# Restaurant delivery robot

**Who needs it, and why**
- Restaurants short of waiting staff want dishes carried from kitchen to table and back.
- We sell through dealers, who install the robots and look after them.

**What it is**
- A self-driving indoor robot with three open trays and a touch screen for the staff.
- Trays can be reached from front and back.

**Volume and price**
- 1,000 a year. A middle-priced product: cost matters, but so do few service calls.

**Targets**
- 10 kg on each tray, 30 kg in all.
- Flat room of at least 350 × 280 mm on each tray, with 150 mm clear above its rim.
- Trays between 450 and 1,050 mm above the floor.
- 1.2 m/s; 10 hours on a charge; recharged within 8 hours.
- Passes a 600 mm gap, and turns on the spot within a 650 mm circle.
- At most 1,450 mm tall and 60 kg empty.
- Loaded, it climbs a 5 mm floor edge from rest and a 5° ramp, and doesn't tip when tilted 10° any way.

**Surroundings**
- Hard floors, often freshly mopped. It must stop for people, bags, table edges and stairs.
- A spilt drink must not reach the electronics.
- Trays go back on straight from the dishwasher, at up to 80 °C.
- Emergency stop to ISO 13850, within reach from every side.

**Must fit**
- Our charging dock: two sprung contacts, 100 and 124 mm above the floor, for a 24 V battery, 7 A at most. The robot may arrive 15 mm off to either side.

**Service**
- A dealer changes the battery at the restaurant with hand tools, the robot standing on the floor.

**Our means**
- Own assembly hall, machine shop and sheet-metal shop, with printers for prototypes. Suppliers for castings, extrusions, mouldings, rubber, springs, plating, painting, circuit boards and wiring.

The designer's answer:

## Thirty kilos on a tall, narrow body

I aim at 48.5 kg empty, so 78.5 kg loaded: 476 N and 770 N. The hard cases are a loaded ramp, a loaded sill, a stop from 1.2 m/s, and a tilt with all trays full. Stopping at 1.5 m/s² takes 1.2² / (2 × 1.5) = 0.48 m.

## A round base under two side pillars

A square base 500 mm wide would sweep a 707 mm circle, over the 650 mm allowed. A round one of 500 mm, with both drive wheels on its diameter, turns within itself. The tower leans back 5.2°, so its pillars reach up to 287 mm from the turning axis, which makes a 574 mm circle.

One rear column would carry the trays as cantilevers: 294 N × 0.22 m = 65 N m at its foot, and it would block the back. Two side pillars have the load between them and leave front and back open.

The shelves stand 198 mm apart: 175 mm clear, 6 mm of tray rim, 8 mm of shelf, 5 mm of carrier and 4 mm of bracket. The tray floors then lie 532, 730 and 928 mm up.

## Grip, full or empty

The payload's centre lies 28 mm behind the axles. Sprung drive wheels would need the same force at all times. To grip as well as the loaded robot needs, they would take 329 N, which leaves 476 − 329 = 147 N on the castors when empty. With 325 mm between front and rear castors, a push of 147/2 × 0.325 / 1.2 = 20 N on the head would then lift one end.

So each drive wheel shares a rocker with the front castor of its side. The pivot is 50 mm ahead of the axle and 93 mm behind the castor's contact, so the wheel takes 93/143 = 65 % of the pivot's load. The frame stands on the pivots and on the rear castors, 235 mm behind them; a sprung castor under the nose, 359 mm ahead of the rear ones, adds 43 N. I place the empty robot's centre of mass over the axles, 185 mm ahead of the rear castors' contact. The wheels then bear (476 × 185 − 43 × 359) / 235 × 65 % = 201 N empty, and 329 N once the payload adds its 294 × 157: 42 and 43 % of the weight.

The rockers swing 5° each way, which is 4.4 mm at the wheel, and end on rubber buffers. Each turns on PTFE-lined bushes on a 12 mm pin between folded steel hangers.

The nose castor slides on two posts under springs, with 43 N of preload and 21.6 N more per millimetre. It gives way to a sill, and catches the tower if that is pushed forward.

## Motors against ramp and sill

At the limit of 60 kg plus payload, a 5° ramp takes 883 N × sin 5° = 77 N. Two hub motors of 4.5 N m on 140 mm wheels give 2 × 4.5 / 0.07 = 129 N continuously and 286 N at their 10 N m peak. Top speed needs 164 rpm, without gears. An inline geared motor would have to fit in the 80 mm between tyre and battery cover.

The sill is harder. At that limit the rear castors carry (589 × 50 + 294 × 78 + 43 × 124) / 235 = 246 N. A 60 mm wheel on a 5 mm edge needs 0.66 of its load, so 162 N: within the peak, not the rating. The thrust acts below the rocker's pivot and presses the drive wheels down, so I expect a floor friction of 0.3 to be enough here. The drive wheels' own climb takes up to 0.4 on a sharp edge, less as their rubber gives. That is to be tested.

## Three steel floors

A floor plate and a deck of 4 mm and an upper plate of 5 mm, held apart by turned posts, make the chassis. They are laser-cut, so a change of hole costs no tool. The 5 kg battery lies lowest, between the wheels. Power board, control board, computer and motor driver stand on the deck. The upper plate roofs them, and a moulded basin above it catches spills.

Four 20 × 20 mm aluminium profiles carry shelves and head. The long screws through them clamp across open slots, so they are held to 3 N m.

## Table edges, feet and stairs

A laser scanner looks out of a slot 243 mm up, over some 245°. It misses table tops, so a depth camera below it looks up and forward. A floor sensor looks 25° down and sees the floor from 0.15 m ahead. An ultrasonic pair faces forward, and four blanked windows keep places for more.

Speed is held to what the ranged floor allows. With none ranged, the robot creeps at 0.25 m/s, and four cliff sensors in the floor plate's front rim stop it within about 25 mm on a dry floor.

## Power, stop and cables

A 24 V, 22 Ah pack holds 528 Wh; at a mean 45 W that is 11.7 hours. It also allows for two brake coils of about 10 W, held open at half voltage: 2 × 10 / 4 = 5 W more leave 528 / 50 = 10.6 hours, where 20 Ah would leave 480 / 50 = 9.6. Its 48 cells of 3.8 Ah, each 26 mm thick and 65 long, take 104 × 104 × 195 mm of a 160 × 220 × 120 mm case. Charging at 4 A takes 22 / 4 = 5.5 hours. The dock meets two nickel-plated brass strips, 54 × 10 mm, at 100 and 124 mm.

The emergency button on the roof has two contacts: one ramps the motors down, the other drops the contactor a second later. Cables run up inside both pillars to a plug on each side, so the head comes off as a unit. The motor leads have slack for the rockers.

Motors, driver, battery, computer, sensors, display and castors are bought. The castor wheels have sealed ball bearings.

## Shells that come out of a mould

At 1,000 a year most visible parts are injection moulded: mostly ABS with 3 mm walls, PP for the trays. Thermoformed shells would lack the screw wells, bosses and tongues that hold these together. Moulding asks for draft, so the base narrows from 250 to 248 mm radius at its waist. Trays have 2 mm of play all round, because PP 60 K warmer than its shelf grows 1.9 mm at each end.

## Built upwards, opened from behind

Rear castors, battery cover and nose wheel go on the floor plate. The deck comes down with both rockers and wheels under it; then follow the boards, the upper plate, the uprights, collar and basin. Brackets and liners follow, and the top shelf sets the pillars' width before the tested head is lowered on. Covers, lower shelves, front skirt, battery and rear shell close it.

For a new battery, four screws free the rear shell and two the gate behind the pack. The skirt is less handy: four of its screws are reached from below, with the robot on a stand.

## Check against the brief

**Met by size:** trays take a 350 × 280 mm rectangle on their floor of 400 × 320 mm, with 175 mm clear, 532 to 928 mm up, open at front and back. Width is 500 mm, which leaves 50 mm a side for the contact edge and clearance in a 600 mm gap; turning circle 574 mm of the 650 allowed, height 1,300 mm of 1,450. The dock strips sit at the right heights and reach 27 mm to each side, for an arrival up to 15 mm off. The battery comes out with the robot on the floor. The emergency button, 1,300 mm up and at most 250 + 76 = 326 mm in from the base's edge, is within reach from every side.

**Met by calculation:** 1.2 m/s on dry floors clear of people, ramp thrust, with 129 N for 77, and charging when switched off, in 5.5 of the 8 hours. Left on, it should take about 7.7, which is to be tested; if it takes over 8, the charging current must rise from 4 A towards the dock's 7.

**Missed:** 1.2 m/s, the 5° ramp and the 5 mm sill on mopped floors, standing still on a ramp after an emergency stop, and a stop when it touches someone. They wait for the tyres, brakes and contact edge below.

**To be tested:** 10 hours on a charge, also as the pack ages (the 10.6 rest on an estimated mean of 45 W, of which electronics, lights and contactor coil can take some 41, so the mean has to be measured on real rounds; above 528 / 10 = 52.8 W, brakes included, the pack needs more cells); 10 kg on each tray; the 5 mm sill and a stop from 1.2 m/s, both on mopped floors too; grip on the 5° ramp; tilt, which I estimate at 12°; spills; hot trays; stopping for people, bags, tables and stairs; the emergency stop against ISO 13850. I aimed at 48.5 kg, which is the worse case for a push, but the pieces add up to nearer 54, still under the 60 that the motors are reckoned for.

**Not costed:** the middle price. Eighteen different mouldings are a lot of tooling for this volume, so tools and parts have to be priced before release, and mouldings merged if they cost too much. Few service calls aren't shown either: the wear of tyres, castors and bushes needs an endurance run.

**Trade-offs, and what they still need:**
- A full stop needs a floor friction of about a third, so on a wet floor it slides. At a friction of 0.15 the drive wheels, with 42 % of the weight, brake at 0.42 × 0.15 × 9.81 = 0.62 m/s², and a stop from 1.2 m/s takes 1.2² / (2 × 0.62) = 1.16 m. So after each start the controller holds the robot to 0.7 m/s, which takes 0.40 m, and to a creep of 0.17 m/s, which takes 23 mm, until the staff confirm on the screen that the floor is dry. On a 5° ramp such a grip can't stop it from any speed, as 0.42 × 0.15 = 0.063 is less than sin 5° = 0.087, so until then the controller also keeps it off ramps, which the dealer maps. The staff set these limits again on the screen before they mop; a spill that nobody reports stays a risk. The 0.15 is to be tested, and tyres that grip at 0.4 on mopped floors, which the sill needs too, have still to be found.
- A push on the head from behind may lift the rear castors at about 25 N when empty; the nose springs then take it. Above 476 × 0.174 / 1.2 = 69 N at most it goes over, and ballast up to the 60 kg would make that only 589 × 0.174 / 1.2 = 85 N. From the side, where the line from rocker to rear castor passes about 0.13 m from the centre of mass, 476 × 0.13 / 1.2 = 52 N are enough. So the head carries a yellow warning against leaning on it, beside the display and at the rear. A label doesn't hold it up, so this stays open: a wider stance or a lower head has to be worked out, and the buyer asked what push it must withstand.
- There is no mechanical brake, so on a ramp the robot creeps once the emergency stop has cut the motors' supply. Each drive wheel needs a spring-applied brake of at least 77 × 0.07 / 2 = 2.7 N m, with a hand release; whether a hub with one fits between rocker and shell is still to be checked.
- There is no bumper. A contact edge round the front skirt must trip the emergency stop. As that takes up to 0.48 m, far more than an edge gives, speed near people must be held to what a test of the force on them allows. The edge's profile, its lead out of the skirt and the unit that reads it have still to be worked out.
- Edges over 5 mm are mapped by the dealer who installs the robot, and taken with a run of 0.3 m/s or more.

**Not yet in the model that follows:**
- brakes, contact edge and tyres for wet floors, which hold up its release;
- a wider stance or a lower head against pushes.

design.py (build123d, millimetres) builds the pieces and their assembly, and ends with product, the parts list, where each made piece names the folder of its shop programs. Its other words: bodies: what moves as one, the first standing still; joins: how the copies of a body hold; joints: a tree, each at 0 in the pose drawn; stops: copies that meet at the end of a range; rolls: how it runs on the floor; springs: their two ends; cables: drawn only; order: each copy with the way it comes from, and how far; show: about six seconds of the product at work; along: threaded on before the wire is fixed; carries: the load of its use; yearly: how many are made in a year; spec: the ratings, loads, sizes and flows of such a product; drives: what moves each axis; tools: tool points with their payload. Part 1 of 4:

FILE: design.py
"""Three-tray restaurant delivery robot. It drives towards -y; its left side is +x."""

import math
from functools import cache

from build123d import *


# Mouldings
WALL = 3
SEAM = 0.6
DRAFT = 0.6
SHUT_OFF = 3.5  # draft of edges past which the mould's halves shut on each other
ROOT_R, BOSS_ROOT_R = WALL / 2, 0.8  # inside corners between walls, and round screw wells
SHRINK_SLOT = 1  # screw holes far apart are so much longer than wide, for the scatter of shrinkage
BOSS = {2.9: (6, 2.3), 4.2: (8.4, 3.3)}  # tapping screw: boss and pilot hole
CLEAR = {2.9: 3.4, 3: 3.4, 4: 4.5, 4.2: 4.5, 5: 5.5, 6: 6.6, 10: 10.5}  # clearance holes, ISO 273
PITCH = {3: 0.5, 4: 0.7, 5: 0.8, 6: 1, 10: 1.5}  # ISO 261 coarse threads

# Base shells
HEIGHT = 1300
BASE_R = 250
WAIST_R = 248  # draft of skirt and band
SKIRT_Z, SLOT_Z, BAND_Z, BASE_TOP = 40, 219, 261, 313
SIDE_SEAM_Y = 4
LAP = 3  # the band's tongue under the collar, and the skirt's under the rear shell
SLOT_APEX_Y, SLOT_ANGLE, SLOT_EDGE_R = -92, 18, 3
SLOT_FLAT, SLOT_DRAFT = 62, 1  # the slot's wall is flat behind the lidar
LIDAR_GAP, KERB_W, KERB_H = 2, 2, 1.5  # a kerb keeps spills out of the lidar's opening
SCOOP_Z, SCOOP_ANGLE, SCOOP_FLAT, SCOOP_R, SCOOP_BLEND = 190, 40, 35, 53, 2.5
EYE_D, EYE_PITCH, EYE_UP = 10, 28, 19
PINHOLE_D, PINHOLE_Z = 8, 164
OVAL_W, OVAL_H, OVAL_Z, OVAL_SUNK = 56, 30, 284, 0.6
OVAL_BEVEL = 40
OVAL_ANGLES = (-77, -38, 38, 77)
SKIRT_FEET = [(s * x, y) for x, y in ((124, -182), (224, -56)) for s in (-1, 1)]  # they are screwed to the deck from below
SKIRT_SCREW_X, SKIRT_SCREW_Z = 48, 248  # deep in the slot
BAND_SCREWS = [(-215, -85), (215, -85), (-75, -205), (75, -205)]
SONAR_SCREWS = [(-26, -226), (26, -226)]
SONAR_D, SONAR_PITCH = 16, 23
SONAR_EAR_Z = 274
REAR_SCREW_X, REAR_SCREW_Y, REAR_SCREW_Z = 150, 180, (92, 287)
SERVICE_W, SERVICE_H, SERVICE_Z, SERVICE_Y = 124, 44, 250, 220
DOCK_W, DOCK_H, DOCK_Z = 72, 46, 112
VENT_X, VENT_Z, VENT_W, VENT_H, VENT_PITCH, VENTS = 105, (130, 250), 4, 44, 10, 4

# Collar, basin and pillars
COLLAR_TOP, PILLAR_TOP = 472, 1258
PILLAR_R, PILLAR_Y, LEAN, PILLAR_CORNER, PILLAR_EDGE_R = 244.5, 4, 5.2, 30, 9
LINER_X, LID_X, NOTCH_W, NOTCH_Z = 191, 216, 122, 1214
LINER_ROWS = [(378, 197, 78), (472, 210, 66), (566, 215.5, 60), (660, 217.3, 57), (754, 218, 56), (848, 218, 56), (942, 218, 56), (1036, 218, 56), (1130, 218, 56), (1224, 218, 56), (1318, 218, 56)]  # height, edge, width of the rounding
BASIN_ROWS = [(0, 344, 0, 366, 80), (40, 344, 38, 366, 80), (80, 344, 74, 366, 80), (118, 345, 108, 366.5, 79), (153, 353, 138, 373, 77), (181, 374, 162, 389, 74), (196, 405, 178, 413, 71), (205, 438, 187, 441, 68), (210, 472, 191, 472, 66), (213, 506, 193, 506, 64)]  # edge x z, crown x z, width of the rounding
BASIN_Z = 366
COLLAR_SCREW_R, COLLAR_SCREW_ANGLES = 234, (-145, -35, 35, 145)
COLLAR_RIB_T, COLLAR_RIB_H, COLLAR_RIB_R = 2.8, 14, 160
BASIN_SCREWS = [(x, y) for x in (-50, 50) for y in (-105, 105)]
BASIN_PLUG_D, BASIN_PLUG_H = 12.2, 8  # 0.4 over the mouth of its screw well
MAT_W, MAT_L, MAT_T = 190, 324, 1.5
LIGHT_W, LIGHT_H, LIGHT_RISE, LIGHT_SUNK, LIGHT_BEVEL = 104, 22, 27, 1.2, 55
LIGHT_SCREW_U, LIGHT_BOARD_X = 62, 201
GRILLE_Z, GRILLE_D, GRILLE_PITCH, GRILLE_RINGS = 1007, 3, 6, 3
SPEAKER_X, SPEAKER_PITCH = 201, 33
COVER_SCREW_Z, COVER_SCREW_U, COVER_SCREW_X, WELL_D = 1035, 87, 211, 9
FEED_POST_D, FEED_POST_X, FEED_POST_U, FEED_POST_Z = 4, 210, 88, 865  # the cover is filled through a post behind its middle
HIDDEN_SCREW_U = 72  # in the two lower grooves

# Shelves and trays
SHELF_W, SHELF_L, SHELF_H, SHELF_BOW, SHELF_CORNER = 397, 442, 8, 500, 85
TRAY_W, TRAY_L, TRAY_CORNER, TRAY_RIM, TRAY_WALL = 362, 423, 66, 6, 2.5
TRAY_USE_L, TRAY_USE_W, TRAY_END_W, TRAY_GRIP_L, TRAY_GRIP_BLEND = 400, 320, 342, 150, 45
TRAY_PLAY = 2  # all round, for a tray that is 60 K warmer than its shelf
HANDLE_W, HANDLE_R, SCALLOP_DEEP = 100, 12, 28  # fingers reach under each end of a tray
PEG_D, PEG_L, PEG_AT = 6, 9, (135, 158)
PEG_HOLE_D = 7  # ISO 273 coarse
SHELF_SCREW_X, SHELF_SCREW_Y, RIM_WALL = 170, 40, 2.2
RACK_T, BRACKET_T = 5, 4  # carrier and bracket under each shelf
TRAY_GAP, SHELF_Z = 175, 534
SHELF_PITCH = TRAY_GAP + TRAY_RIM + SHELF_H + RACK_T + BRACKET_T
LEVELS = [SHELF_Z + k * SHELF_PITCH for k in range(3)]

# Head
HEAD_Z, HEAD_U, HEAD_X, HEAD_RIM = 1140, 96, 203.5, 1261
FACE_Y, FACE_Z, FACE_TILT, FACE_T = -66, 1219, 12.5, 2
FACE = (118, 64, 180, 37, 141, -33, 85, -65)  # flat top, corner, end of the side, flat bottom: half width and height of each
CHEEK = (120, 66, 188, 38, 168, -55, 120, -72)
FACE_WALL = 2.6
FACE_POST_V, FACE_POST_BACK = -58, 53  # the head's front is filled from behind, through a post under the display
RIM_LAND = 0.8  # blunts the edge where the cheeks run out
ROOF_ROWS = [(-HEAD_U, HEAD_X, 1290), (-HEAD_U / 2, 215, 1293.5), (0, 218, 1294.5), (HEAD_U / 2, 215, 1293.5), (HEAD_U, HEAD_X, 1290)]  # distance from the pillars' middle, half width, height
ROOF_FLAT, COVE_X, COVE_DROP = 120, 176, 10
SCREEN_W, SCREEN_H = 178, 108
STOP_Y, STOP_D = 76, 76
STOP_RISE, STOP_TRAVEL, STOP_PROUD = 27, 4, 5  # the button's head stands more than its stroke above dish and roof, so that a flat hand latches it
TOP_CAMERA_Y, TOP_CAMERA_D, TOP_CAMERA_Z = 6, 34, 1289.5
TOP_CAMERA_PAD = 4
FACE_SCREWS = [(x, v) for x in (-112, 112) for v in (-26, 18)]
ROOF_SCREWS = [(x, u) for x in (-177, 177) for u in (-45, 45)]
TUB_SCREWS = [(x, u) for x in (-130, 130) for u in (-60, 55)]
WARNING_W, WARNING_T, WARNING_X, WARNING_V = 40, 0.5, 122, 8  # one beside the display, one in the middle of the head's rear

# Wheels and suspension
# Each drive wheel shares a rocker with the front castor of its side, so that its load follows the payload. The frame stands on the two pivots and the rear castors.
WHEEL_D, WHEEL_W, TRACK = 140, 45, 370
AXLE_D, AXLE_FLATS, AXLE_REACH = 15, 12, 64
ROCKER_X, PIVOT_Y, PIVOT_Z, ROCK, END_PLAY = 136, -50, 106, 5, 0.3  # it swings ROCK degrees each way
CARRIER_W, CARRIER_R, CARRIER_FRONT, CARRIER_TAIL, CARRIER_TOP, TAIL_Z = 30, 6, -84, 54, 120, 89
LUG_L, CAP_SCREW_Y, CAP_GAP, CAP_T = 48, 16, 0.2, 8
ARM_T, ARM_SCREW_Y, SLEEVE_D, SLEEVE_L = 8, (-34, -74), 20, 16
HANGER_W, HANGER_TIP_W, HANGER_TIP, HANGER_FOOT, HANGER_SCREW = 64, 26, 13, 32, (20, 12)
PIN_THREAD = 13.5
ROCKER_BUFFER_D, ROCKER_BUFFER_H, ROCKER_BUFFER_STUD, ARM_BUFFER_Y, TAIL_BUFFER_Y = 20, 6, 6, -108, 42
BUSH_D, BUSH_L, BUSH_FLANGE_D, BUSH_FLANGE_T, BUFFER_T = 14, 12, 20, 1, 3
BUSH_PRESS, BUFFER_STRETCH = 0.03, 0.3  # interference on the diameter; the bush's bore is drawn as fitted
BUSH_LEAD, SPIGOT_D, SPIGOT_L, SPIGOT_PLAY, GUIDE_THREAD, GUIDE_CHAMFER, TOMMY_D = 1, 9, 3.5, 0.03, 21, 0.3, 4
# The nose castor slides on two posts under stiff springs with little preload: it gives way to a sill or a ramp, and catches the tower if that is pushed forward.
TRAVEL, DROOP, GUIDE_X, GUIDE_D, GUIDE_TOP_D, GUIDE_PLAY = 10, 1, 60, 12, 16, 0.08
SLIDER_W, SLIDER_L, SLIDER_H, SLIDER_WEB, SLIDER_GAP, SLIDER_LUG_L = 26, 148, 64, 13, 92, 30
SPRING_WIRE, SPRING_D, SPRING_COILS, SPRING_FREE = 2.8, 22.6, 7.5, 58  # 10.8 N/mm, 22 N each as fitted
FRONT_CASTOR, FRONT_TWIN = (96, -162), (50, 48, 16.5, 19)  # place; wheel, width over both wheels, tread, trail
REAR_CASTOR, REAR_TWIN = (91, 163), (60, 54, 18.5, 22)  # they carry most: larger, and as far back as the shell lets them swing
NOSE_Y, NOSE_TURN, NOSE_D, NOSE_W, NOSE_TRAIL = -196, 60, 50, 18, 22
SILL = 5  # the highest edge that it is rated to climb from rest
STEM_D, STEM_L, LONG_STEM_L = 10, 20, 40
RACE_BORE, RACE_INNER_D, RACE_D, RACE_W = 6, 10.2, 19, 6  # each castor wheel is moulded round a sealed ball bearing 626, ISO 15
SPINDLE_D, SPINDLE_END, GUARD_D = 8, 1, 11  # its steel axle's shoulder and end, and the hub's bore round them

# Chassis, all
FLOOR_Z, DECK_Z, UPPER_Z, PLATE_T, UPPER_T = 70, 200, 305, 4, 5
FLOOR_TOP, DECK_TOP, UPPER_TOP = FLOOR_Z + PLATE_T, DECK_Z + PLATE_T, UPPER_Z + UPPER_T
FLOOR_R, DECK_R, UPPER_R, DECK_FRONT, DECK_NOTCH_W = 240, 238, 243, -212, 192
FLOOR_RIM_R, DECK_RIM_R = 246.2, 245  # in front both plates reach to 0.5 behind the skirt, and take the knocks that it gets
SLEEVE_HOLE_D, NOSE_HOLE_D, DRIVER_HOLE_D, SOCKET_HOLE_D = 36, 44, 11, 26
POST_D, POST_THREAD, POST_CHAMFER = 14, 15, 0.5
LOWER_POSTS = [(s * x, y) for x, y in ((195, -112), (195, 112), (ROCKER_X, 74)) for s in (-1, 1)]
UPPER_POSTS = [(x, y) for x in (-60, 60) for y in (-50,)] + [(x, 190) for x in (-85, 85)]
FOOT_SCREW_X, FOOT_SCREW_Y, FOOT_POST_Y = 176, (-50, -14), 24
CABLE_HOLE_D, DECK_HOLES = 24, [(-115, 174), (115, 174)]  # beside the battery's way out
RISER_X, RISER_Y = 224, -11
DIMPLE_D, DIMPLE_DEEP = 8, 0.5  # a spot drilled in the upper plate makes room for the scar of the collar's sprue
THIN_T, COVER_T = 2, 1.5
SHELL_BRACKET_W, SHELL_BRACKET_H, SHELL_BRACKET_L, SHELL_BRACKET_SCREWS = 20, 26, 38, (19, 30)
SKIRT_BRACKET_W, SKIRT_BRACKET_TOP, SKIRT_BRACKET_FOOT, SKIRT_FOOT_SCREW_Y = 116, 257, 24, -85

# Upper frame, all
PROFILE, PROFILE_SLOT, PROFILE_LIP, PROFILE_CORE, PROFILE_BORE = 20, 6.2, 1.8, 7, 4.2  # 20 x 20 profile, slot 6
UPRIGHT_X, UPRIGHT_U, CROSS_HOLE_D = 216, 45, 5.1
FOOT_T, FOOT_BEND_R, FOOT_H, FOOT_L, FOOT_SCREW_Z = 6, 8, 110, 44, (340, 406)
BRACKET_DROP, BRACKET_W, TONGUE_X = 32, 108, 161
BRACKET_X = UPRIGHT_X - PROFILE / 2 - BRACKET_T
RACK_W, RACK_L, RACK_CORNER, RACK_WINDOW, RACK_WINDOW_PITCH = 376, 410, 75, (124, 130, 35), (150, 194)
LANE_X, MAIN_LANE, CLIP_Z = 224, 24, (620, 850, 1070)  # where the cables run up the pillars
BRIDGE_Z, BRIDGE_T, BRIDGE_BACK, BRIDGE_END_W, BRIDGE_REAR_U, BRIDGE_FACE_W, BRIDGE_SCREW_DROP = 1248, 2, 22, 112, 68, 250, 12
FLARE_DROP, FLARE_L, FLARE_ANGLE = 22, 10, 20  # the bridge's flanges find the uprights
TUB_POST = 100

# Bought units and boards
LIDAR_Y, LIDAR_D, LIDAR_BACK_W, LIDAR_BACK_L, LIDAR_H, LIDAR_BASE_H = -176, 68, 48, 44, 55, 20
LIDAR_SCREWS = [(x, y) for x in (-16, 16) for y in (10, 36)]
LIDAR_PEGS, LIDAR_PEG_D = [(0, -20), (0, 24)], 4
BATTERY, BATTERY_Y, BATTERY_PLAY, BATTERY_PAD, PAD_SQUEEZE, PAD_Z = (160, 220, 120), -20, 1, (60, 30, 5), 1.5, 125
BATTERY_LEG_Y, BATTERY_SCREW_X = 65, 95
DRIVER, DRIVER_AT, DRIVER_SCREWS = (76, 126, 28), (122, 84), [(x, y) for x in (-30, 30) for y in (-69, 69)]
COMPUTER, COMPUTER_Y, COMPUTER_SCREWS = (120, 84, 36), 112, [(x, y) for x in (-66, 66) for y in (-28, 28)]
CONTACTOR, CONTACTOR_AT, CONTACTOR_SCREWS = (40, 44, 42), (100, -13), [(-27, 0), (27, 0)]
CAMERA, CAMERA_UP, CAMERA_SUNK, CAMERA_SCREW_X = (72, 16, 18), 16.5, 7, 22
CAMERA_WINDOW = (76, 18, 1)
FLOOR_SENSOR, FLOOR_SENSOR_NOSE, FLOOR_SENSOR_DROP, FLOOR_SENSOR_SCREWS = (30, 22, 6), (6.4, 3.4, 7), 7, [(-10, -12), (10, -12)]
FLOOR_SENSOR_TILT, FLOOR_SENSOR_SUNK = 25, 2  # degrees below level; its window lies so far under the skirt's face
CLIFF, CLIFF_NOSE, CLIFF_SCREWS, CLIFF_SOCKET_X = (18, 12, 10), (8, 3), [(-13, 0), (13, 0)], 4.5
CLIFF_R, CLIFF_ANGLES = 232, (-53, -15, 15, 53)  # ahead of all three front castors and of both drive wheels
CAMERA_BRACKET_W, CAMERA_BRACKET_SCREWS = 90, [(-36, -186), (36, -186)]
PANEL_W, PANEL_H, PANEL_PITCH, PANEL_SCREWS = 140, 76, 40, [(-58, 205), (58, 205)]
PANEL_PARTS = {"fuse": (-1, 14, 30), "switch": (0, 22, 30), "socket": (1, 16, 18)}  # place in the row, thread, depth
DOCK_Y, HOLDER, CONTACT, CONTACT_PITCH = 238, (70, 44, 6), (54, 10, 4), 24
CONTACT_SCREW_X, HOLDER_SCREW_X, LUG_WINDOW = 16, 29, (21, 9.6)
TERMINAL_T, TERMINAL_X, TERMINAL_L, LOCK_WASHER_T = 1.6, -7, 12, 0.9
DOCK_EAR_X, DOCK_EAR_Y, GATE_H = 104, 210, 70
CONNECTOR, CONNECTOR_Z, PLUG_H = (12, 56, 20), 1160, 12
DISPLAY_SCREWS = [(x, v) for x in (-55, 55) for v in (-26, 18)]
ANTENNA, ANTENNA_X = (50, 14, 1), 70
BOARD_T, STANDOFF, BOARD_HOLE_IN = 1.6, 8, 4.5
POWER_BOARD, POWER_AT = (84, 160), (-124, 76)
CONTROL_BOARD, CONTROL_AT = (90, 60), (0, 0)
HEAD_BOARD, HEAD_BOARD_AT = (80, 64), (75, 0)
LIGHT_BOARD = (2 * LIGHT_SCREW_U + 10, 20)
POWER_SOCKETS = {"battery": (-24, 67), "switch": (3, 67), "drive": (24, 67), "dock": (35, 44), "charger": (35, 30), "computer": (35, 12), "head": (-35, -16),
                 "coil": (35, -27), "driver": (35, -43), "stop": (35, -61), "control": (0, -74)}
CONTROL_SOCKETS = {"power": (-22, 23), "computer": (2, 23), "driver": (24, 23), "sonar": (0, -23), "floor": (23, -23)}
LIGHT_LANES = (-14, 14, 0)  # where each shelf's light lead runs up its pillar
HEAD_SOCKETS = {"base": (-14, -26), "display": (-14, 26), **{(s, k): (s * 33, -lane) for s in (-1, 1) for k, lane in enumerate(LIGHT_LANES)}}


UP, DOWN = (Align.CENTER, Align.CENTER, Align.MIN), (Align.CENTER, Align.CENTER, Align.MAX)
SIDES = (-1, 1)
FAR = 400


def slope(degrees):
    return math.tan(math.radians(degrees))


def polar(r, degrees):
    """A place in plan, counted from straight ahead towards +x."""
    return r * math.sin(math.radians(degrees)), -r * math.cos(math.radians(degrees))


def pillar_y(z):
    """The pillars' middle at a height."""
    return PILLAR_Y + (z - COLLAR_TOP) * slope(LEAN)


def facing(at, way):
    """A place whose z points the given way."""
    return Location(Plane(at, z_dir=way, x_dir=(0, 1, 0) if abs(Vector(way).normalized().X) > 0.9 else (1, 0, 0)))


def boss(d, length, mode=Mode.ADD, draft=DRAFT):
    """A drafted round that is d across where it stands and grows along z."""
    Cone(d / 2, d / 2 + length * slope(draft), length, align=UP, mode=mode)


def draw(outline, way, length, draft=0.0, mode=Mode.ADD):
    """Extrudes an outline the given way; it narrows by draft as it goes."""
    face = outline.face()
    extrude(face if face.normal_at().dot(Vector(way)) > 0 else -face, amount=length, taper=draft, mode=mode)


def slab(outline, z, height, draft=0.0, mode=Mode.ADD):
    """An outline in plan, drawn up from z."""
    draw(Pos(0, 0, z) * outline, (0, 0, 1), height, draft, mode)


def screw_boss(size, length, depth):
    """In a shell's room: leaves a boss with its pilot hole, from its tip along z to the wall."""
    boss(BOSS[size][0], length, Mode.SUBTRACT)
    boss(BOSS[size][1], depth, draft=-0.5)


def rib(t, length, height):
    """In a shell's room: leaves a drafted rib along y that is t thick at its tip."""
    grow = height * slope(DRAFT)
    Wedge(t, height, length, -grow, 0, t + grow, length, rotation=(90, 0, 0), align=(Align.CENTER, Align.MIN, Align.CENTER), mode=Mode.SUBTRACT)


def screw_well(size, d, length, slotted=False):
    """In a shell's outer body: a well whose floor lies one wall above z = 0, with a screw hole, or a slot along x."""
    with BuildPart(mode=Mode.PRIVATE) as well:
        if slotted:
            with BuildSketch(Plane.XY.offset(-1)):
                SlotOverall(CLEAR[size] + SHRINK_SLOT, CLEAR[size])
            extrude(amount=WALL + 2, taper=-DRAFT)
        else:
            Cone(CLEAR[size] / 2, CLEAR[size] / 2 + 0.1, 2 * WALL + 2)
        with Locations((0, 0, WALL)):
            boss(d, length, draft=1)
    add(well.part, mode=Mode.SUBTRACT)


SLOT_BACK_Y = SLOT_APEX_Y + SLOT_FLAT * slope(SLOT_ANGLE)
SLOT_WALL = Plane((0, SLOT_BACK_Y + WALL, SLOT_Z - WALL), x_dir=(1, 0, 0), z_dir=(0, -1, slope(SLOT_DRAFT)))  # the back of its flat part
SKIRT_SCREWS = [(x, SKIRT_SCREW_Z - SLOT_WALL.origin.Z) for x in (-SKIRT_SCREW_X, SKIRT_SCREW_X)]
SCOOP = Plane((0, -BASE_R, SCOOP_Z), x_dir=(1, 0, 0), z_dir=(0, -slope(SCOOP_ANGLE), 1))
FACE_PLANE = Plane((0, FACE_Y, FACE_Z), x_dir=(1, 0, 0), z_dir=(0, -1, slope(FACE_TILT)))
EYES = [SCOOP.from_local_coords((k * EYE_PITCH, EYE_UP, 0)) for k in (-1, 0, 1)]
COLLAR_SCREWS = [polar(COLLAR_SCREW_R, a) for a in COLLAR_SCREW_ANGLES]
FACE_POST = FACE_PLANE.location * Pos(0, FACE_POST_V, -FACE_POST_BACK)
COVER_SCREWS = [(pillar_y(z) + s * u, z) for z, u in ((COVER_SCREW_Z, COVER_SCREW_U), *((z - SHELF_H / 2, HIDDEN_SCREW_U) for z in LEVELS[:2])) for s in SIDES]
FEED_POST = (FEED_POST_X, pillar_y(FEED_POST_Z) + FEED_POST_U, FEED_POST_Z)
LIGHTS = [(pillar_y(z + LIGHT_RISE), z + LIGHT_RISE) for z in LEVELS]
SPEAKER_SCREWS = [(pillar_y(GRILLE_Z) + a * SPEAKER_PITCH / 2, GRILLE_Z + b * SPEAKER_PITCH / 2) for a in SIDES for b in SIDES]


# ---------------------------------------------------------------- base shells

def base_r(z):
    """The base's radius at a height."""
    end = SKIRT_Z if z < BAND_Z else BASE_TOP
    return WAIST_R + (BASE_R - WAIST_R) * (z - BAND_Z) / (end - BAND_Z)


def turned(*points):
    """A body of revolution about z through (radius, height) points; its seam lies at the side."""
    with BuildPart() as part:
        with BuildSketch(Plane.XZ):
            Polygon((0, points[0][1]), *points, (0, points[-1][1]), align=None)
        revolve(axis=Axis.Z)
    return part.part


def base_body(inset):
    """The base's outside, moved inward; it runs on past both ends."""
    return turned(*[(base_r(z) - inset, z) for z in (SKIRT_Z - LAP, BAND_Z, BASE_TOP + LAP)])


def behind_seam(gap):
    """All that lies behind the upright seam of the base."""
    waist = SIDE_SEAM_Y - (BAND_Z - SKIRT_Z) * slope(DRAFT)
    with BuildPart() as part:
        with BuildSketch(Plane.YZ):
            Polygon((waist + BAND_Z * slope(DRAFT) + gap, 0), (FAR, 0), (FAR, FAR), (waist + (FAR - BAND_Z) * slope(DRAFT) + gap, FAR), (waist + gap, BAND_Z), align=None)
        extrude(amount=FAR, both=True)
    return part.part


def lidar_slot(grow=0.0, z=SLOT_Z, rounded=True):
    """The wedge that the lidar looks through."""
    apex = SLOT_APEX_Y + grow
    with BuildPart() as part:
        with BuildSketch(Plane.XY.offset(z - grow)):
            Polygon((SLOT_FLAT, SLOT_BACK_Y + grow), (-SLOT_FLAT, SLOT_BACK_Y + grow), (-FAR, apex + FAR * slope(SLOT_ANGLE)), (-FAR, -FAR), (FAR, -FAR), (FAR, apex + FAR * slope(SLOT_ANGLE)), align=None)
        extrude(amount=FAR / 4, taper=-SLOT_DRAFT)
        if rounded:
            fillet(part.edges().group_by(Axis.Z)[0].filter_by(lambda e: e.center().Y > SLOT_APEX_Y), ROOT_R + grow)
    return part.part


def scoop(grow=0.0):
    with BuildPart() as part:
        with BuildSketch(Plane(SCOOP.origin, x_dir=SCOOP.x_dir, z_dir=-SCOOP.y_dir)):
            with Locations((0, SCOOP_R + 1)):
                RectangleRounded(2 * (SCOOP_FLAT + SCOOP_R + grow), 2 * (SCOOP_R + 1 + grow), SCOOP_R + grow)
        extrude(amount=BASE_R / 3, both=True)
    return part.part


def lidar_outline(grow, length):
    """Round in front and straight behind."""
    with BuildSketch() as outline:
        Circle(LIDAR_D / 2 + grow)
        Rectangle(LIDAR_D + 2 * grow, length, align=(Align.CENTER, Align.MIN))
    return outline.sketch


@cache
def skirt_outside():
    with BuildPart() as part:
        add(turned((BASE_R, SKIRT_Z), (WAIST_R, BAND_Z - SEAM)))
        add(lidar_slot(), mode=Mode.SUBTRACT)
        fillet(part.edges().filter_by(GeomType.CIRCLE).filter_by_position(Axis.Z, SLOT_Z - 1, SLOT_Z + 1), SLOT_EDGE_R)
        add(scoop(), mode=Mode.SUBTRACT)
        fillet(part.edges(Select.NEW), SCOOP_BLEND)
        add(behind_seam(LAP), mode=Mode.SUBTRACT)
        with BuildPart(mode=Mode.SUBTRACT):  # leaves a tongue at each side, which the rear shell traps
            add(behind_seam(0))
            add(base_body(WALL / 2 + 0.2), mode=Mode.SUBTRACT)
        slab(Pos(0, LIDAR_Y) * lidar_outline(LIDAR_GAP + KERB_W, SLOT_BACK_Y + 1 - LIDAR_Y), SLOT_Z - 1, KERB_H + 1, 3)
        slab(Pos(0, LIDAR_Y) * lidar_outline(LIDAR_GAP, SLOT_BACK_Y + 2 * WALL - LIDAR_Y), SLOT_Z - WALL - 1, BAND_Z - SLOT_Z + 2 * WALL, -1, Mode.SUBTRACT)  # open to the rear, so that it draws off past the lidar
        with Locations(*[eye - Vector(0, 0, 12) for eye in EYES]):
            boss(EYE_D, 20, Mode.SUBTRACT, 1)
    return part.part


@cache
def skirt_room():
    with BuildPart() as part:
        add(turned((base_r(SKIRT_Z - 5) - WALL, SKIRT_Z - 5), (2 * WAIST_R - base_r(BAND_Z - 5) - WALL, BAND_Z + 5)))
        add(lidar_slot(WALL), mode=Mode.SUBTRACT)
        fillet(part.edges(Select.NEW).filter_by(lambda e: e.center().Z < BAND_Z), ROOT_R)
        add(scoop(WALL), mode=Mode.SUBTRACT)
        fillet(part.edges(Select.NEW), ROOT_R)
        with Locations(*[(x, y, DECK_Z + PLATE_T) for x, y in SKIRT_FEET]):
            screw_boss(4.2, SLOT_Z - DECK_Z - PLATE_T - 1, SLOT_Z - DECK_Z - PLATE_T - WALL + 0.5)
    return part.part


def skirt_pins():
    """What forms the floor sensor's eye and the two screw holes in the slot's wall."""
    pins = []
    for at, d in (((0, -BASE_R + 2 * WALL, PINHOLE_Z), PINHOLE_D), *(((x, SLOT_BACK_Y + 2 * WALL, SKIRT_SCREW_Z), CLEAR[4]) for x, v in SKIRT_SCREWS)):
        with BuildPart() as pin:
            with Locations(facing(at, (0, -1, 0))):
                boss(d, BASE_R, draft=1)
        pins.append(pin.part)
    return pins


def make_front_skirt():
    with BuildPart() as part:
        add(skirt_outside())
        add(skirt_room(), mode=Mode.SUBTRACT)
        add(skirt_pins(), mode=Mode.SUBTRACT)
    return part.part


def make_camera_window():
    """Bonded behind the scoop's three holes."""
    with BuildPart() as part:
        with BuildSketch():
            RectangleRounded(*CAMERA_WINDOW[:2], 3)
        extrude(amount=CAMERA_WINDOW[2])
    return part.part


def oval(angle, grow=0.0):
    """A bevelled seat for a sonar or a blank, through the band's wall."""
    way = (*polar(1, angle), 0)
    with BuildPart() as part:
        for depth in (2 * WALL + 1, -2):
            with BuildSketch(Plane((*polar(base_r(OVAL_Z) - depth, angle), OVAL_Z), x_dir=(-way[1], way[0], 0), z_dir=way)):
                less = 2 * (depth * slope(OVAL_BEVEL) - grow)
                SlotOverall(OVAL_W + 2 - less, OVAL_H - less)
        loft(ruled=True)
    return part.part


@cache
def band_outside():
    with BuildPart() as part:
        add(turned((WAIST_R, BAND_Z), (BASE_R, BASE_TOP), (BASE_R - WALL / 2 - 0.2, BASE_TOP), (BASE_R - WALL / 2 - 0.4, BASE_TOP + LAP)))
        add(behind_seam(0), mode=Mode.SUBTRACT)
        for screws, slotted in ((BAND_SCREWS[:2], True), (BAND_SCREWS[2:], False)):  # the front pair locates it
            with Locations(*below(screws, UPPER_Z)):
                screw_well(4, WELL_D, UPPER_Z - BAND_Z, slotted)
    return part.part


@cache
def band_room():
    with BuildPart() as part:
        add(turned((WAIST_R - WALL, BAND_Z + WALL), (BASE_R - WALL, BASE_TOP + LAP), (BASE_R - WALL + 0.1, BASE_TOP + 2 * LAP)))
        fillet(part.edges().sort_by(Axis.Z)[0], ROOT_R)
        with BuildPart() as opening:  # behind the slot's wall the floor is open for posts and cables
            add(turned((WAIST_R - WALL - ROOT_R - 1, BAND_Z - WALL), (WAIST_R - WALL - ROOT_R - 0.4, BAND_Z + 2 * WALL)))
            add(lidar_slot(2 * WALL, BAND_Z - WALL, rounded=False), mode=Mode.SUBTRACT)
        with Locations(*[facing((x, y, UPPER_Z), (0, 0, -1)) for x, y in BAND_SCREWS]):
            boss(WELL_D + 5, UPPER_Z - BAND_Z - 1, Mode.SUBTRACT, 1)
        fillet(part.edges(Select.NEW), BOSS_ROOT_R)
        with Locations(*[facing((x, y, SONAR_EAR_Z), (0, 0, -1)) for x, y in SONAR_SCREWS]):
            screw_boss(2.9, SONAR_EAR_Z - BAND_Z - 1, SONAR_EAR_Z - BAND_Z - WALL)
    return part.part


def make_sensor_band():
    with BuildPart() as part:
        add(band_outside())
        add(band_room(), mode=Mode.SUBTRACT)
        add([oval(angle) for angle in (0, *OVAL_ANGLES)], mode=Mode.SUBTRACT)
    return part.part


def band_skin(inset):
    """The band's outside, moved inward."""
    return turned((WAIST_R - inset, BAND_Z), (BASE_R - inset, BASE_TOP))


def oval_plug(eyes=()):
    """What fills the front seat, before its outer face is cut; a narrow land blunts the bevel."""
    with BuildPart() as part:
        with BuildSketch(Plane.XZ.offset(BASE_R - 3 * WALL)):
            with Locations((0, OVAL_Z)):
                SlotOverall(OVAL_W - 2.6, OVAL_H - 2)
        extrude(amount=3 * WALL)
        add(oval(0, -0.03), mode=Mode.INTERSECT)
        add(band_skin(WALL), mode=Mode.SUBTRACT)
        for x in eyes:
            with Locations(facing((x, -BASE_R - 1, OVAL_Z), (0, 1, 0))):
                boss(SONAR_D + 0.3, 3 * WALL, Mode.SUBTRACT)
    return part.part


SONAR_EYES = [s * SONAR_PITCH / 2 for s in SIDES]


def make_oval_blank():
    with BuildPart() as part:
        add(oval_plug())
        add(band_skin(OVAL_SUNK), mode=Mode.INTERSECT)
    return part.part


def make_sonar_bezel():
    with BuildPart() as part:
        add(oval_plug(SONAR_EYES))
        add(band_skin(OVAL_SUNK), mode=Mode.INTERSECT)
    return part.part


REAR_SCREWS = [(s * REAR_SCREW_X, REAR_SCREW_Y, z) for s in SIDES for z in REAR_SCREW_Z]


def rear_window(w, h, z, y, r, draft=1.5, mode=Mode.SUBTRACT):
    with BuildSketch(Plane((0, y, z), x_dir=(-1, 0, 0), z_dir=(0, 1, 0))) as outline:
        RectangleRounded(w, h, r)
    extrude(outline.sketch, amount=BASE_R + 10 - y, taper=-draft, mode=mode)


@cache
def rear_outside():
    """The service cover: it laps over the skirt's tongues and draws straight back. Its features are."""
    with BuildPart() as part:
        add(turned((BASE_R, SKIRT_Z), (WAIST_R, BAND_Z), (BASE_R, BASE_TOP)))
        add(behind_seam(SEAM), mode=Mode.INTERSECT)
        rear_window(SERVICE_W, SERVICE_H, SERVICE_Z, SERVICE_Y - 5, 8)
        rear_window(DOCK_W, DOCK_H, DOCK_Z, BASE_R - 15, 6)
        with BuildSketch(Plane.XZ.offset(-BASE_R + 50)):
            with Locations(*[(s * VENT_X, z) for s in SIDES for z in VENT_Z]):
                with GridLocations(VENT_PITCH, 0, VENTS, 1):
                    SlotOverall(VENT_H, VENT_W, rotation=90)
        extrude(amount=-50, taper=-1, mode=Mode.SUBTRACT)
        with Locations(*[facing(at, (0, 1, 0)) for at in REAR_SCREWS]):
            screw_well(4, WELL_D, 40)
    return part.part


@cache
def rear_room():
    with BuildPart() as part:
        add(turned((BASE_R - WALL, SKIRT_Z - 5), (WAIST_R - WALL, BAND_Z + WALL), (BASE_R - WALL, BASE_TOP + LAP), (BASE_R - WALL + 0.1, BASE_TOP + 2 * LAP)))
        with BuildPart():  # rebates for the skirt's tongues
            add(base_body(WALL / 2))
            add(behind_seam(LAP + SEAM), mode=Mode.SUBTRACT)
        rear_window(SERVICE_W + 7, SERVICE_H + 7, SERVICE_Z, SERVICE_Y + SEAM, 11.5, 1)  # rim round the switches
        fillet(part.edges(Select.NEW), ROOT_R)
        with Locations(*[facing(at, (0, 1, 0)) for at in REAR_SCREWS]):
            boss(WELL_D + 5, 40, Mode.SUBTRACT, 1)
        fillet(part.edges(Select.NEW), BOSS_ROOT_R)
    return part.part


def make_rear_shell():
    with BuildPart() as part:
        add(rear_outside())
        add(rear_room(), mode=Mode.SUBTRACT)
    return part.part


# ---------------------------------------------------------------- collar, basin and pillars

def crowned(plane, half, crown, rounding, inset, depth):
    """A section across the black lining: flat in the middle, rounded out by crown to its edges at +-half, and closed far behind."""
    r = (rounding**2 + crown**2) / (2 * crown)
    flat, end = half - rounding, math.asin((rounding + 5) / r)
    arc = lambda s, a: (s * (flat + (r - inset) * math.sin(a)), r - (r - inset) * math.cos(a))
    with BuildSketch(plane) as section:
        with BuildLine():
            Line(arc(-1, 0), arc(1, 0))
            for s in SIDES:
                ThreePointArc(arc(s, 0), arc(s, end / 2), arc(s, end))
            Polyline(arc(-1, end), (-half - 15, depth), (half + 15, depth), arc(1, end))
        make_face()
    return section.sketch


def collar_circle(z):
    """Radius and centre of the collar at a height."""
    share = (z - BASE_TOP) / (COLLAR_TOP - BASE_TOP)
    return BASE_R + share * (PILLAR_R - BASE_R), share * PILLAR_Y


@cache
def behind_basin(inset):
    """All that lies under the basin's face, moved down by inset."""
    sections = []
    for s, (ex, ez, cx, cz, rounding) in [(-1, row) for row in BASIN_ROWS[:0:-1]] + [(1, row) for row in BASIN_ROWS]:
        r, y = collar_circle(ez)
        out = Vector(s * (ex - cx), 0, ez - cz)
        plane = Plane((s * cx, y, cz), x_dir=(0, 1, 0), z_dir=Vector(0, 1, 0).cross(out))
        sections.append(crowned(plane, math.sqrt(r * r - ex * ex), out.length, rounding, inset, FAR / 2))
    with BuildPart() as part:
        loft(sections)
    return part.part


def collar_cone(inset, low, high, turn=90):
    with BuildPart() as part:
        for z in (low, high):
            r, y = collar_circle(z)
            with BuildSketch(Plane.XY.offset(z)):
                with Locations(Location((0, y), turn)):
                    Circle(r - inset)
        loft(ruled=True)
    return part.part


@cache
def collar_outside():
    with BuildPart() as part:
        add(collar_cone(0, UPPER_TOP, COLLAR_TOP - SEAM / 2))
        add(behind_basin(WALL + 0.3), mode=Mode.INTERSECT)
        add(turned((COLLAR_RIB_R, UPPER_TOP + COLLAR_RIB_H), (COLLAR_SCREW_R - 14, BASIN_ROWS[0][1]), (COLLAR_SCREW_R - 6, COLLAR_TOP)), mode=Mode.SUBTRACT)
        with Locations(*[Location((x, y, UPPER_TOP), a - 90) for (x, y), a in zip(COLLAR_SCREWS, COLLAR_SCREW_ANGLES)]):  # radial slots keep it centred
            screw_well(4, WELL_D, 60, slotted=True)
    return part.part


@cache
def collar_room():
    rebate = BASE_TOP + LAP + SEAM
    with BuildPart() as part:
        add(collar_cone(WALL, UPPER_Z - 5, COLLAR_TOP + 5, 0))
        add(turned((BASE_R + 10, UPPER_Z), (BASE_R + 10, BASE_TOP + SEAM), (BASE_R - WALL / 2, BASE_TOP + SEAM), (BASE_R - WALL / 2 - 0.15, rebate)))
        with Locations(*[Location((x, y, rebate + 1), (0, 0, a)) for (x, y), a in zip(COLLAR_SCREWS, COLLAR_SCREW_ANGLES)]):  # webs from the wall to the screw wells
            with Locations((0, -10, 0)):
                rib(COLLAR_RIB_T, 12, 60)
        with Locations(*[Location((0, 0, UPPER_TOP - 1), (0, 0, a)) for a in COLLAR_SCREW_ANGLES[1:3]]):  # a cross of ribs keeps the ring round
            rib(COLLAR_RIB_T, 2 * COLLAR_SCREW_R, 70)
        with Locations((0, 0, UPPER_TOP - 1)):
            boss(6, 2 * COLLAR_RIB_H, Mode.SUBTRACT)
        with Locations(*[(x, y, UPPER_TOP) for x, y in COLLAR_SCREWS]):
            boss(WELL_D + 5, 70, Mode.SUBTRACT, 1)
    return part.part


def make_collar():
    with BuildPart() as part:
        add(collar_outside())
        add(collar_room(), mode=Mode.SUBTRACT)
    return part.part


def bowed(w, l, corner, bow=SHELF_BOW):
    """Straight sides, bowed ends and round corners."""
    x = w / 2 - corner
    y = l / 2 - bow + math.sqrt((bow - corner) ** 2 - x * x)
    meet = (x * bow / (bow - corner), l / 2 - bow + (y - l / 2 + bow) * bow / (bow - corner))
    with BuildSketch() as outline:
        with BuildLine():
            for s in SIDES:
                Line((s * w / 2, -s * y), (s * w / 2, s * y))
                RadiusArc((s * w / 2, s * y), (s * meet[0], s * meet[1]), -corner)
                ThreePointArc((s * meet[0], s * meet[1]), (0, s * l / 2), (-s * meet[0], s * meet[1]))
                RadiusArc((-s * meet[0], s * meet[1]), (-s * w / 2, s * y), -corner)
        make_face()
    return outline.sketch


@cache
def basin_outside():
    with BuildPart() as part:
        add(collar_cone(0, UPPER_Z, COLLAR_TOP - SEAM / 2))
        add(behind_basin(0), mode=Mode.INTERSECT)
        slab(bowed(MAT_W + 1, MAT_L + 1, 25.5), BASIN_Z - MAT_T, 5, -5, Mode.SUBTRACT)
        with Locations(*[(x, y, UPPER_TOP) for x, y in BASIN_SCREWS]):
            screw_well(4, WELL_D + 1, 60)
    return part.part


@cache
def basin_room():
    with BuildPart() as part:
        add(behind_basin(WALL))
        slab(bowed(MAT_W + 3, MAT_L + 3, 26.5), BASIN_Z - MAT_T - WALL, WALL + 0.5, -30, Mode.SUBTRACT)
        with Locations(*[(x, y, UPPER_TOP) for x, y in BASIN_SCREWS]):  # hollow legs
            boss(WELL_D + 6, BASIN_Z - UPPER_TOP - WALL, Mode.SUBTRACT, 1)
    return part.part


def make_basin():
    with BuildPart() as part:
        add(basin_outside())
        add(basin_room(), mode=Mode.SUBTRACT)
    return part.part


def make_basin_mat():
    with BuildPart() as part:
        slab(bowed(MAT_W, MAT_L, 25), 0, MAT_T)
    return part.part


@cache
def behind_liner(inset):
    """All that lies outside the left liner's face, moved outward by inset."""
    with BuildPart() as part:
        loft([crowned(Plane((LINER_X, pillar_y(z), z), x_dir=(0, 1, 0), z_dir=(0, 0, -1)), math.sqrt(PILLAR_R**2 - edge**2), edge - LINER_X, rounding, inset, FAR / 3) for z, edge, rounding in LINER_ROWS])
    return part.part


def pillar_side(inset, x):
    """A pillar from the side, with its round top corners."""
    half = math.sqrt(PILLAR_R**2 - LINER_ROWS[-1][1] ** 2) + 3 - inset
    top, waist, foot = PILLAR_TOP - inset, PILLAR_TOP - 2 * PILLAR_CORNER, COLLAR_TOP - 4 * WALL
    with BuildSketch(Plane.YZ.offset(x)) as side:
        Polygon(*[(pillar_y(z) + s * w, z) for s, w, z in ((1, half + 60, foot), (1, half, waist), (1, half, top), (-1, half, top), (-1, half, waist), (-1, half + 60, foot))], align=None)
        fillet(side.vertices().group_by(Axis.Y)[-1], PILLAR_CORNER + 3 - inset)
    return side.sketch


@cache
def pillar(inset):
    """The left pillar's outside: part of a leaning cylinder, closed at the top."""
    with BuildPart() as part:
        with Locations(Location((0, pillar_y(BASE_TOP), BASE_TOP), (-LEAN, 0, 180))):
            Cylinder(PILLAR_R - inset, HEIGHT, align=UP)
        split(bisect_by=Plane((LID_X, 0, PILLAR_TOP - inset - 0.3), z_dir=(slope(3), 0, 1)), keep=Keep.BOTTOM)
        fillet(part.faces().sort_by(Axis.Z)[-1].edges(), PILLAR_EDGE_R - inset)
        with BuildPart(mode=Mode.INTERSECT):
            for s in SIDES:
                draw(pillar_side(inset, LID_X), (s, 0, 0), 40, 1)
        split(bisect_by=Plane.XY.offset(COLLAR_TOP + SEAM / 2 - 3 * inset), keep=Keep.TOP)
    return part.part


def block(x0, x1, y0, y1, z0, z1, mode=Mode.ADD):
    """A box between its faces."""
    add(Solid.make_box(x1 - x0, y1 - y0, z1 - z0, Plane((x0, y0, z0))), mode=mode)


@cache
def cover_side():
    """All that lies on the cover's side of its seam with the liner."""
    with BuildPart() as part:
        add(behind_liner(WALL + 0.3))
        block(0, LID_X + SEAM / 2, -FAR, FAR, NOTCH_Z - 20, HEIGHT + 50, Mode.SUBTRACT)
    return part.part


@cache
def cover_room():
    with BuildPart() as part:
        add(pillar(WALL))
        with Locations(*[facing((COVER_SCREW_X, y, z), (1, 0, 0)) for y, z in COVER_SCREWS]):
            boss(BOSS[4.2][0], 30, Mode.SUBTRACT)
        with Locations(facing(FEED_POST, (1, 0, 0))):
            boss(FEED_POST_D, 30, Mode.SUBTRACT, 1)
        for y, z in COVER_SCREWS:
            with Locations(facing((COVER_SCREW_X, y, z), (1, 0, 0))):
                boss(BOSS[4.2][1], math.sqrt((PILLAR_R - WALL) ** 2 - (y - pillar_y(z)) ** 2) - COVER_SCREW_X - 0.5, draft=-0.5)
    return part.part


@cache
def cover_outside():
    with BuildPart() as part:
        add(pillar(0))
        add(cover_side(), mode=Mode.INTERSECT)
    return part.part


@cache
def make_left_cover():
    with BuildPart() as part:
        add(cover_outside())
        add(cover_room(), mode=Mode.SUBTRACT)
    return part.part


def make_right_cover():
    with BuildPart() as part:
        add(make_left_cover())
        mirror(about=Plane.YZ, mode=Mode.REPLACE)
    return part.part


def grooves(grow):
    """The shelves slide into these."""
    with BuildPart() as part:
        with BuildSketch(Plane.YZ.offset(SHELF_W / 2 + 0.5 + grow)):
            with Locations(*[(pillar_y(z), z - SHELF_H / 2) for z in LEVELS]):
                Rectangle(FAR, SHELF_H + 2 + 2 * grow)
        extrude(amount=-20, taper=-3)
    return part.part


def grille():
    """Holes in a hexagon that stands on its point."""
    rings = range(-GRILLE_RINGS, GRILLE_RINGS + 1)
    return [(pillar_y(GRILLE_Z) + a * GRILLE_PITCH * math.sqrt(3) / 2, GRILLE_Z + (b + a / 2) * GRILLE_PITCH) for a in rings for b in rings if abs(a + b) <= GRILLE_RINGS]


@cache
def liner_face():
    """All that lies behind the liner's visible face, less its slots and holes."""
    with BuildPart() as part:
        add(behind_liner(0))
        add(grooves(0), mode=Mode.SUBTRACT)
        with BuildSketch(Plane.YZ.offset(LINER_X + WALL + 1)):
            with Locations(*LIGHTS):
                SlotOverall(LIGHT_W, LIGHT_H)
        extrude(amount=-3 * WALL, taper=-1, mode=Mode.SUBTRACT)
        with BuildSketch(Plane.YZ.offset(LINER_X + LIGHT_SUNK)):
            with Locations(*LIGHTS):
                SlotOverall(LIGHT_W, LIGHT_H)
        extrude(amount=-2 * LIGHT_SUNK, taper=-LIGHT_BEVEL, mode=Mode.SUBTRACT)
        with BuildSketch(Plane.YZ.offset(BRACKET_X + 1)):  # the shelf brackets reach through
            with Locations(*[(pillar_y(z - BRACKET_DROP), z - SHELF_H - (RACK_T + BRACKET_T) / 2) for z in LEVELS]):
                RectangleRounded(BRACKET_W + 3, RACK_T + BRACKET_T + 3, 1)
        extrude(amount=-20, taper=-SHUT_OFF, mode=Mode.SUBTRACT)
        with BuildSketch(Plane.YZ.offset(LID_X + 10)):  # the bridge passes under the head's roof
            with Locations((pillar_y(BRIDGE_Z), HEIGHT)):
                RectangleRounded(NOTCH_W, 2 * (HEIGHT - NOTCH_Z), 5)
        extrude(amount=-50, taper=-SHUT_OFF, mode=Mode.SUBTRACT)
        with Locations(*[facing((LINER_X + WALL + 1, y, z), (-1, 0, 0)) for y, z in grille()]):
            boss(GRILLE_D, 2 * WALL, Mode.SUBTRACT, 1)
        with Locations(*[facing((COVER_SCREW_X, y, z), (-1, 0, 0)) for y, z in COVER_SCREWS]):
            screw_well(4.2, WELL_D - 0.4, 25)
    return part.part

@cache
def liner_stock():
    """The pillar, less the room behind the liner."""
    with BuildPart() as part:
        add(pillar(0))
        with BuildPart(mode=Mode.SUBTRACT):
            add(behind_liner(WALL))
            add(grooves(WALL), mode=Mode.SUBTRACT)
            with BuildPart(mode=Mode.SUBTRACT):  # the black half of the pillar's top
                block(0, LID_X - SEAM / 2, -FAR, FAR, NOTCH_Z - 19, HEIGHT + 50)
                add(pillar(WALL), mode=Mode.SUBTRACT)
            with Locations(*[facing((COVER_SCREW_X, y, z), (-1, 0, 0)) for y, z in COVER_SCREWS]):
                boss(WELL_D + 4.4, 25, Mode.SUBTRACT, 1)
            with Locations(*[facing((LIGHT_BOARD_X, y + s * LIGHT_SCREW_U, z), (-1, 0, 0)) for y, z in LIGHTS for s in SIDES]):
                screw_boss(2.9, 10, 8.6)
            with Locations(*[facing((SPEAKER_X, y, z), (-1, 0, 0)) for y, z in SPEAKER_SCREWS]):
                screw_boss(2.9, 10, 8.6)
            with Locations(*[facing((BRACKET_X, pillar_y(z - BRACKET_DROP), z - BRACKET_DROP), (-1, 0, 0)) for z in LEVELS]):
                screw_boss(4.2, 11, 9.6)
    return part.part


@cache
def make_left_liner():
    with BuildPart() as part:
        add(liner_stock())
        add(liner_face(), mode=Mode.INTERSECT)
    return part.part


def make_right_liner():
    with BuildPart() as part:
        add(make_left_liner())
        mirror(about=Plane.YZ, mode=Mode.REPLACE)
    return part.part


# ---------------------------------------------------------------- head

def head_plane(u):
    """Across the head, u behind the pillars' middle and leaning with them; heights count from the face's middle."""
    return Plane((0, pillar_y(FACE_Z) + u, FACE_Z), x_dir=(1, 0, 0), z_dir=(0, -1, slope(LEAN)))


def head_section(plane, row, inset=0.0):
    """Flat top, arched shoulders, straight sides, arcs and a flat bottom."""
    tx, top, cx, cv, sx, sv, bx, bottom = row
    with BuildSketch(plane) as section:
        with BuildLine():
            Line((-tx, top - inset), (tx, top - inset))
            Line((-bx, bottom + inset), (bx, bottom + inset))
            for s in SIDES:
                corner, foot = (s * (cx - 1.15 * inset), cv - 0.3 * inset), (s * (sx - inset), sv + inset * (0.5 if sv > bottom else 1.6))
                TangentArc((s * tx, top - inset), corner, tangent=(s, 0))
                Line(corner, foot)
                TangentArc((s * bx, bottom + inset), foot, tangent=(s, 0))
        make_face()
    return section.sketch


def head_row(half, top):
    up = lambda z: (z - FACE_Z) / math.cos(math.radians(LEAN))
    return ROOF_FLAT, up(top), half, up(HEAD_RIM), half, up(HEAD_Z - COVE_DROP), COVE_X, up(HEAD_Z)


def head_front(inset, back):
    rim = head_plane(-HEAD_U - SEAM / 2 + back)
    middle = Plane((0, (FACE_Y + 2 * FACE_T + rim.origin.Y) / 2 + back / 2 + 1, FACE_Z), x_dir=(1, 0, 0), z_dir=FACE_PLANE.z_dir + rim.z_dir)
    land = Pos(FACE_PLANE.z_dir * RIM_LAND) * head_section(rim, head_row(*ROOF_ROWS[0][1:]), inset)
    with BuildPart() as part:
        loft([head_section(FACE_PLANE.offset(-FACE_T - back), FACE, inset), head_section(middle, CHEEK, inset), land])
        extrude(land, amount=RIM_LAND, dir=-FACE_PLANE.z_dir)
    return part.part


@cache
def head_front_outside():
    with BuildPart() as part:
        add(head_front(0, 0))
        with BuildSketch(FACE_PLANE.offset(-FACE_T - WALL - 1)):  # window for the display
            RectangleRounded(SCREEN_W + 1, SCREEN_H + 1, 3)
        extrude(amount=2 * WALL, taper=-1, mode=Mode.SUBTRACT)
    return part.part


@cache
def head_front_room():
    with BuildPart() as part:
        add(head_front(2.3, FACE_WALL))
        fillet(part.faces().filter_by(FACE_PLANE).edges(), FACE_WALL / 2)
        with Locations(*[FACE_PLANE.location * Pos(x, v, -BRIDGE_BACK) for x, v in FACE_SCREWS]):
            screw_boss(4.2, BRIDGE_BACK - FACE_T - 1, BRIDGE_BACK - FACE_T - WALL)
    return part.part


def face_post():
    with BuildPart() as part:
        with Locations(FACE_POST):
            boss(FEED_POST_D, FACE_POST_BACK - FACE_T - 1)
    return part.part


def make_head_front():
    with BuildPart() as part:
        add(head_front_outside())
        add(head_front_room(), mode=Mode.SUBTRACT)
        add(face_post())
    return part.part


def make_face_panel():
    with BuildPart() as part:
        extrude(head_section(Plane.XY, FACE, 1), amount=FACE_T, dir=(0, 0, 1))
        with BuildSketch():
            RectangleRounded(SCREEN_W + 0.6, SCREEN_H + 0.6, 2.3)
        extrude(amount=FACE_T, mode=Mode.SUBTRACT)
    return part.part


def roof(inset):
    rows = ROOF_ROWS if not inset else [(ROOF_ROWS[0][0] - 1, *ROOF_ROWS[0][1:]), *ROOF_ROWS[1:-1], (ROOF_ROWS[-1][0] + 1, *ROOF_ROWS[-1][1:])]
    with BuildPart() as part:
        loft([head_section(head_plane(u), head_row(half, top), inset) for u, half, top in rows])
    return part.part


ROOF_BOSSES = [(x, pillar_y(BRIDGE_Z) + u, BRIDGE_Z + BRIDGE_T) for x, u in ROOF_SCREWS]
STOP_RIM = HEIGHT - STOP_PROUD
STOP_SEAT, STOP_DEEP = STOP_RIM - WALL, STOP_RISE - STOP_PROUD


@cache
def roof_outside():
    with BuildPart() as part:
        add(roof(0))
        with Locations((0, STOP_Y, STOP_SEAT)):
            boss(STOP_D + 0.4, 10, Mode.SUBTRACT, 2)
        with Locations((0, STOP_Y, STOP_SEAT - 2 * WALL)):
            boss(STOP_D - 3.4, 10, Mode.SUBTRACT, 1)
        with Locations((0, TOP_CAMERA_Y, TOP_CAMERA_Z)):
            boss(TOP_CAMERA_D + 0.6, 10, Mode.SUBTRACT, 2)
        with Locations((0, TOP_CAMERA_Y, TOP_CAMERA_Z - 2 * WALL)):
            boss(22.2, 10, Mode.SUBTRACT, 1)
    return part.part


@cache
def roof_room():
    with BuildPart() as part:
        add(roof(WALL))
        block(-FAR, FAR, -FAR, FAR, HEAD_Z - 40, PILLAR_TOP + SEAM)
        with Locations((0, STOP_Y, STOP_SEAT - WALL)):
            boss(STOP_D + 2, 10, Mode.SUBTRACT, 20)
        with Locations((0, TOP_CAMERA_Y, TOP_CAMERA_Z - TOP_CAMERA_PAD)):
            boss(TOP_CAMERA_D + 3, 10, Mode.SUBTRACT, 15)
        with Locations(*ROOF_BOSSES):
            screw_boss(4.2, 37, 29)
    return part.part


def make_head_roof():
    with BuildPart() as part:
        add(roof_outside())
        add(roof_room(), mode=Mode.SUBTRACT)
    return part.part


TUB_BOSSES = [(x, pillar_y(BRIDGE_Z) + u, BRIDGE_Z - TUB_POST) for x, u in TUB_SCREWS]


@cache
def tub_outside():
    row = head_row(ROOF_ROWS[-1][1], ROOF_ROWS[-1][2])
    with BuildPart() as part:
        extrude(head_section(head_plane(HEAD_U), (*row[:1], row[1] - WALL - SEAM, row[2] - 0.2, row[3] - WALL - 2, *row[4:])), amount=2 * HEAD_U, dir=(0, -1, 0))
        pillars = behind_liner(-SEAM)
        add([pillars, pillars.mirror(Plane.YZ)], mode=Mode.SUBTRACT)
        with Locations(*[facing(at, (0, 0, -1)) for at in TUB_BOSSES]):
            screw_well(4, WELL_D, 10)
        with BuildSketch(Plane.XY.offset(HEAD_Z + WALL + 1)):  # vents
            with Locations((0, pillar_y(HEAD_Z) + 45)):
                with GridLocations(VENT_PITCH, 0, 12, 1):
                    SlotOverall(VENT_H, VENT_W, rotation=90)
        extrude(amount=-2 * WALL, taper=-1, mode=Mode.SUBTRACT)
    return part.part


@cache
def tub_room():
    tx, top, cx, cv, sx, sv, bx, bottom = head_row(ROOF_ROWS[-1][1] + 6, HEIGHT + 30)
    with BuildPart() as part:
        extrude(head_section(head_plane(HEAD_U - WALL), (tx, top, cx, cv + 40, sx, sv - 1.5, bx, bottom + WALL)), amount=2 * HEAD_U + 20, dir=(0, -1, 0))
        fillet(part.faces().sort_by(Axis.Y)[-1].edges().sort_by(Axis.Z)[:3], ROOT_R)
        with Locations(*[facing(at, (0, 0, -1)) for at in TUB_BOSSES]):
            boss(WELL_D + 5, 7, Mode.SUBTRACT, 1)
    return part.part


def make_head_underside():
    with BuildPart() as part:
        add(tub_outside())
        add(tub_room(), mode=Mode.SUBTRACT)
    return part.part


def make_stop_cup():
    """The yellow dish round the emergency button, with 18 of room for the fingers that twist it free; z = 0 is its rim."""
    r, seat, floor, foot = STOP_D / 2, -WALL, -STOP_DEEP - 2, BRIDGE_Z + BRIDGE_T + SEAM - STOP_RIM
    skirt = (21.8, floor), (22.1, foot), (23.4, foot), (23.7, floor)  # takes a slap down into the bridge
    with BuildPart() as part:
        with BuildSketch(Plane.XZ) as section:
            Polygon((r - 0.3, 0), (r - 3.5, 0), (r - 6.5, -STOP_DEEP), (8.15, -STOP_DEEP), (8.1, floor), *skirt, (r - 4.8, floor), (r - 1.8, seat), (r, seat), align=None)  # 16.2 panel hole, IEC 60947-5-1
            _, underside, inside, _, rim = section.vertices().group_by(Axis.Y)
            *skirt_root, heel = underside.sort_by(Axis.X)[1:]
            fillet([*rim, *skirt_root, inside.sort_by(Axis.X)[-1]], 1)
            fillet(section.vertices().sort_by_distance(heel)[0], 3)
        revolve(axis=Axis.Z)
    return part.part


# ---------------------------------------------------------------- shelves, trays and lights

SHELF_SCREWS = [(a * SHELF_SCREW_X, b * SHELF_SCREW_Y - BRACKET_DROP * slope(LEAN)) for a in SIDES for b in SIDES]
PEGS = [(a * PEG_AT[0], b * PEG_AT[1]) for a in SIDES for b in SIDES]


def scallops(grow=0.0):
    """The gaps in a shelf's ends, under the tray's handles."""
    with BuildSketch() as outline:
        with Locations(*[(0, s * SHELF_L / 2) for s in SIDES]):
            RectangleRounded(HANDLE_W + 2 * (TRAY_PLAY + grow), 2 * (SCALLOP_DEEP + grow), HANDLE_R + grow)
    return outline.sketch
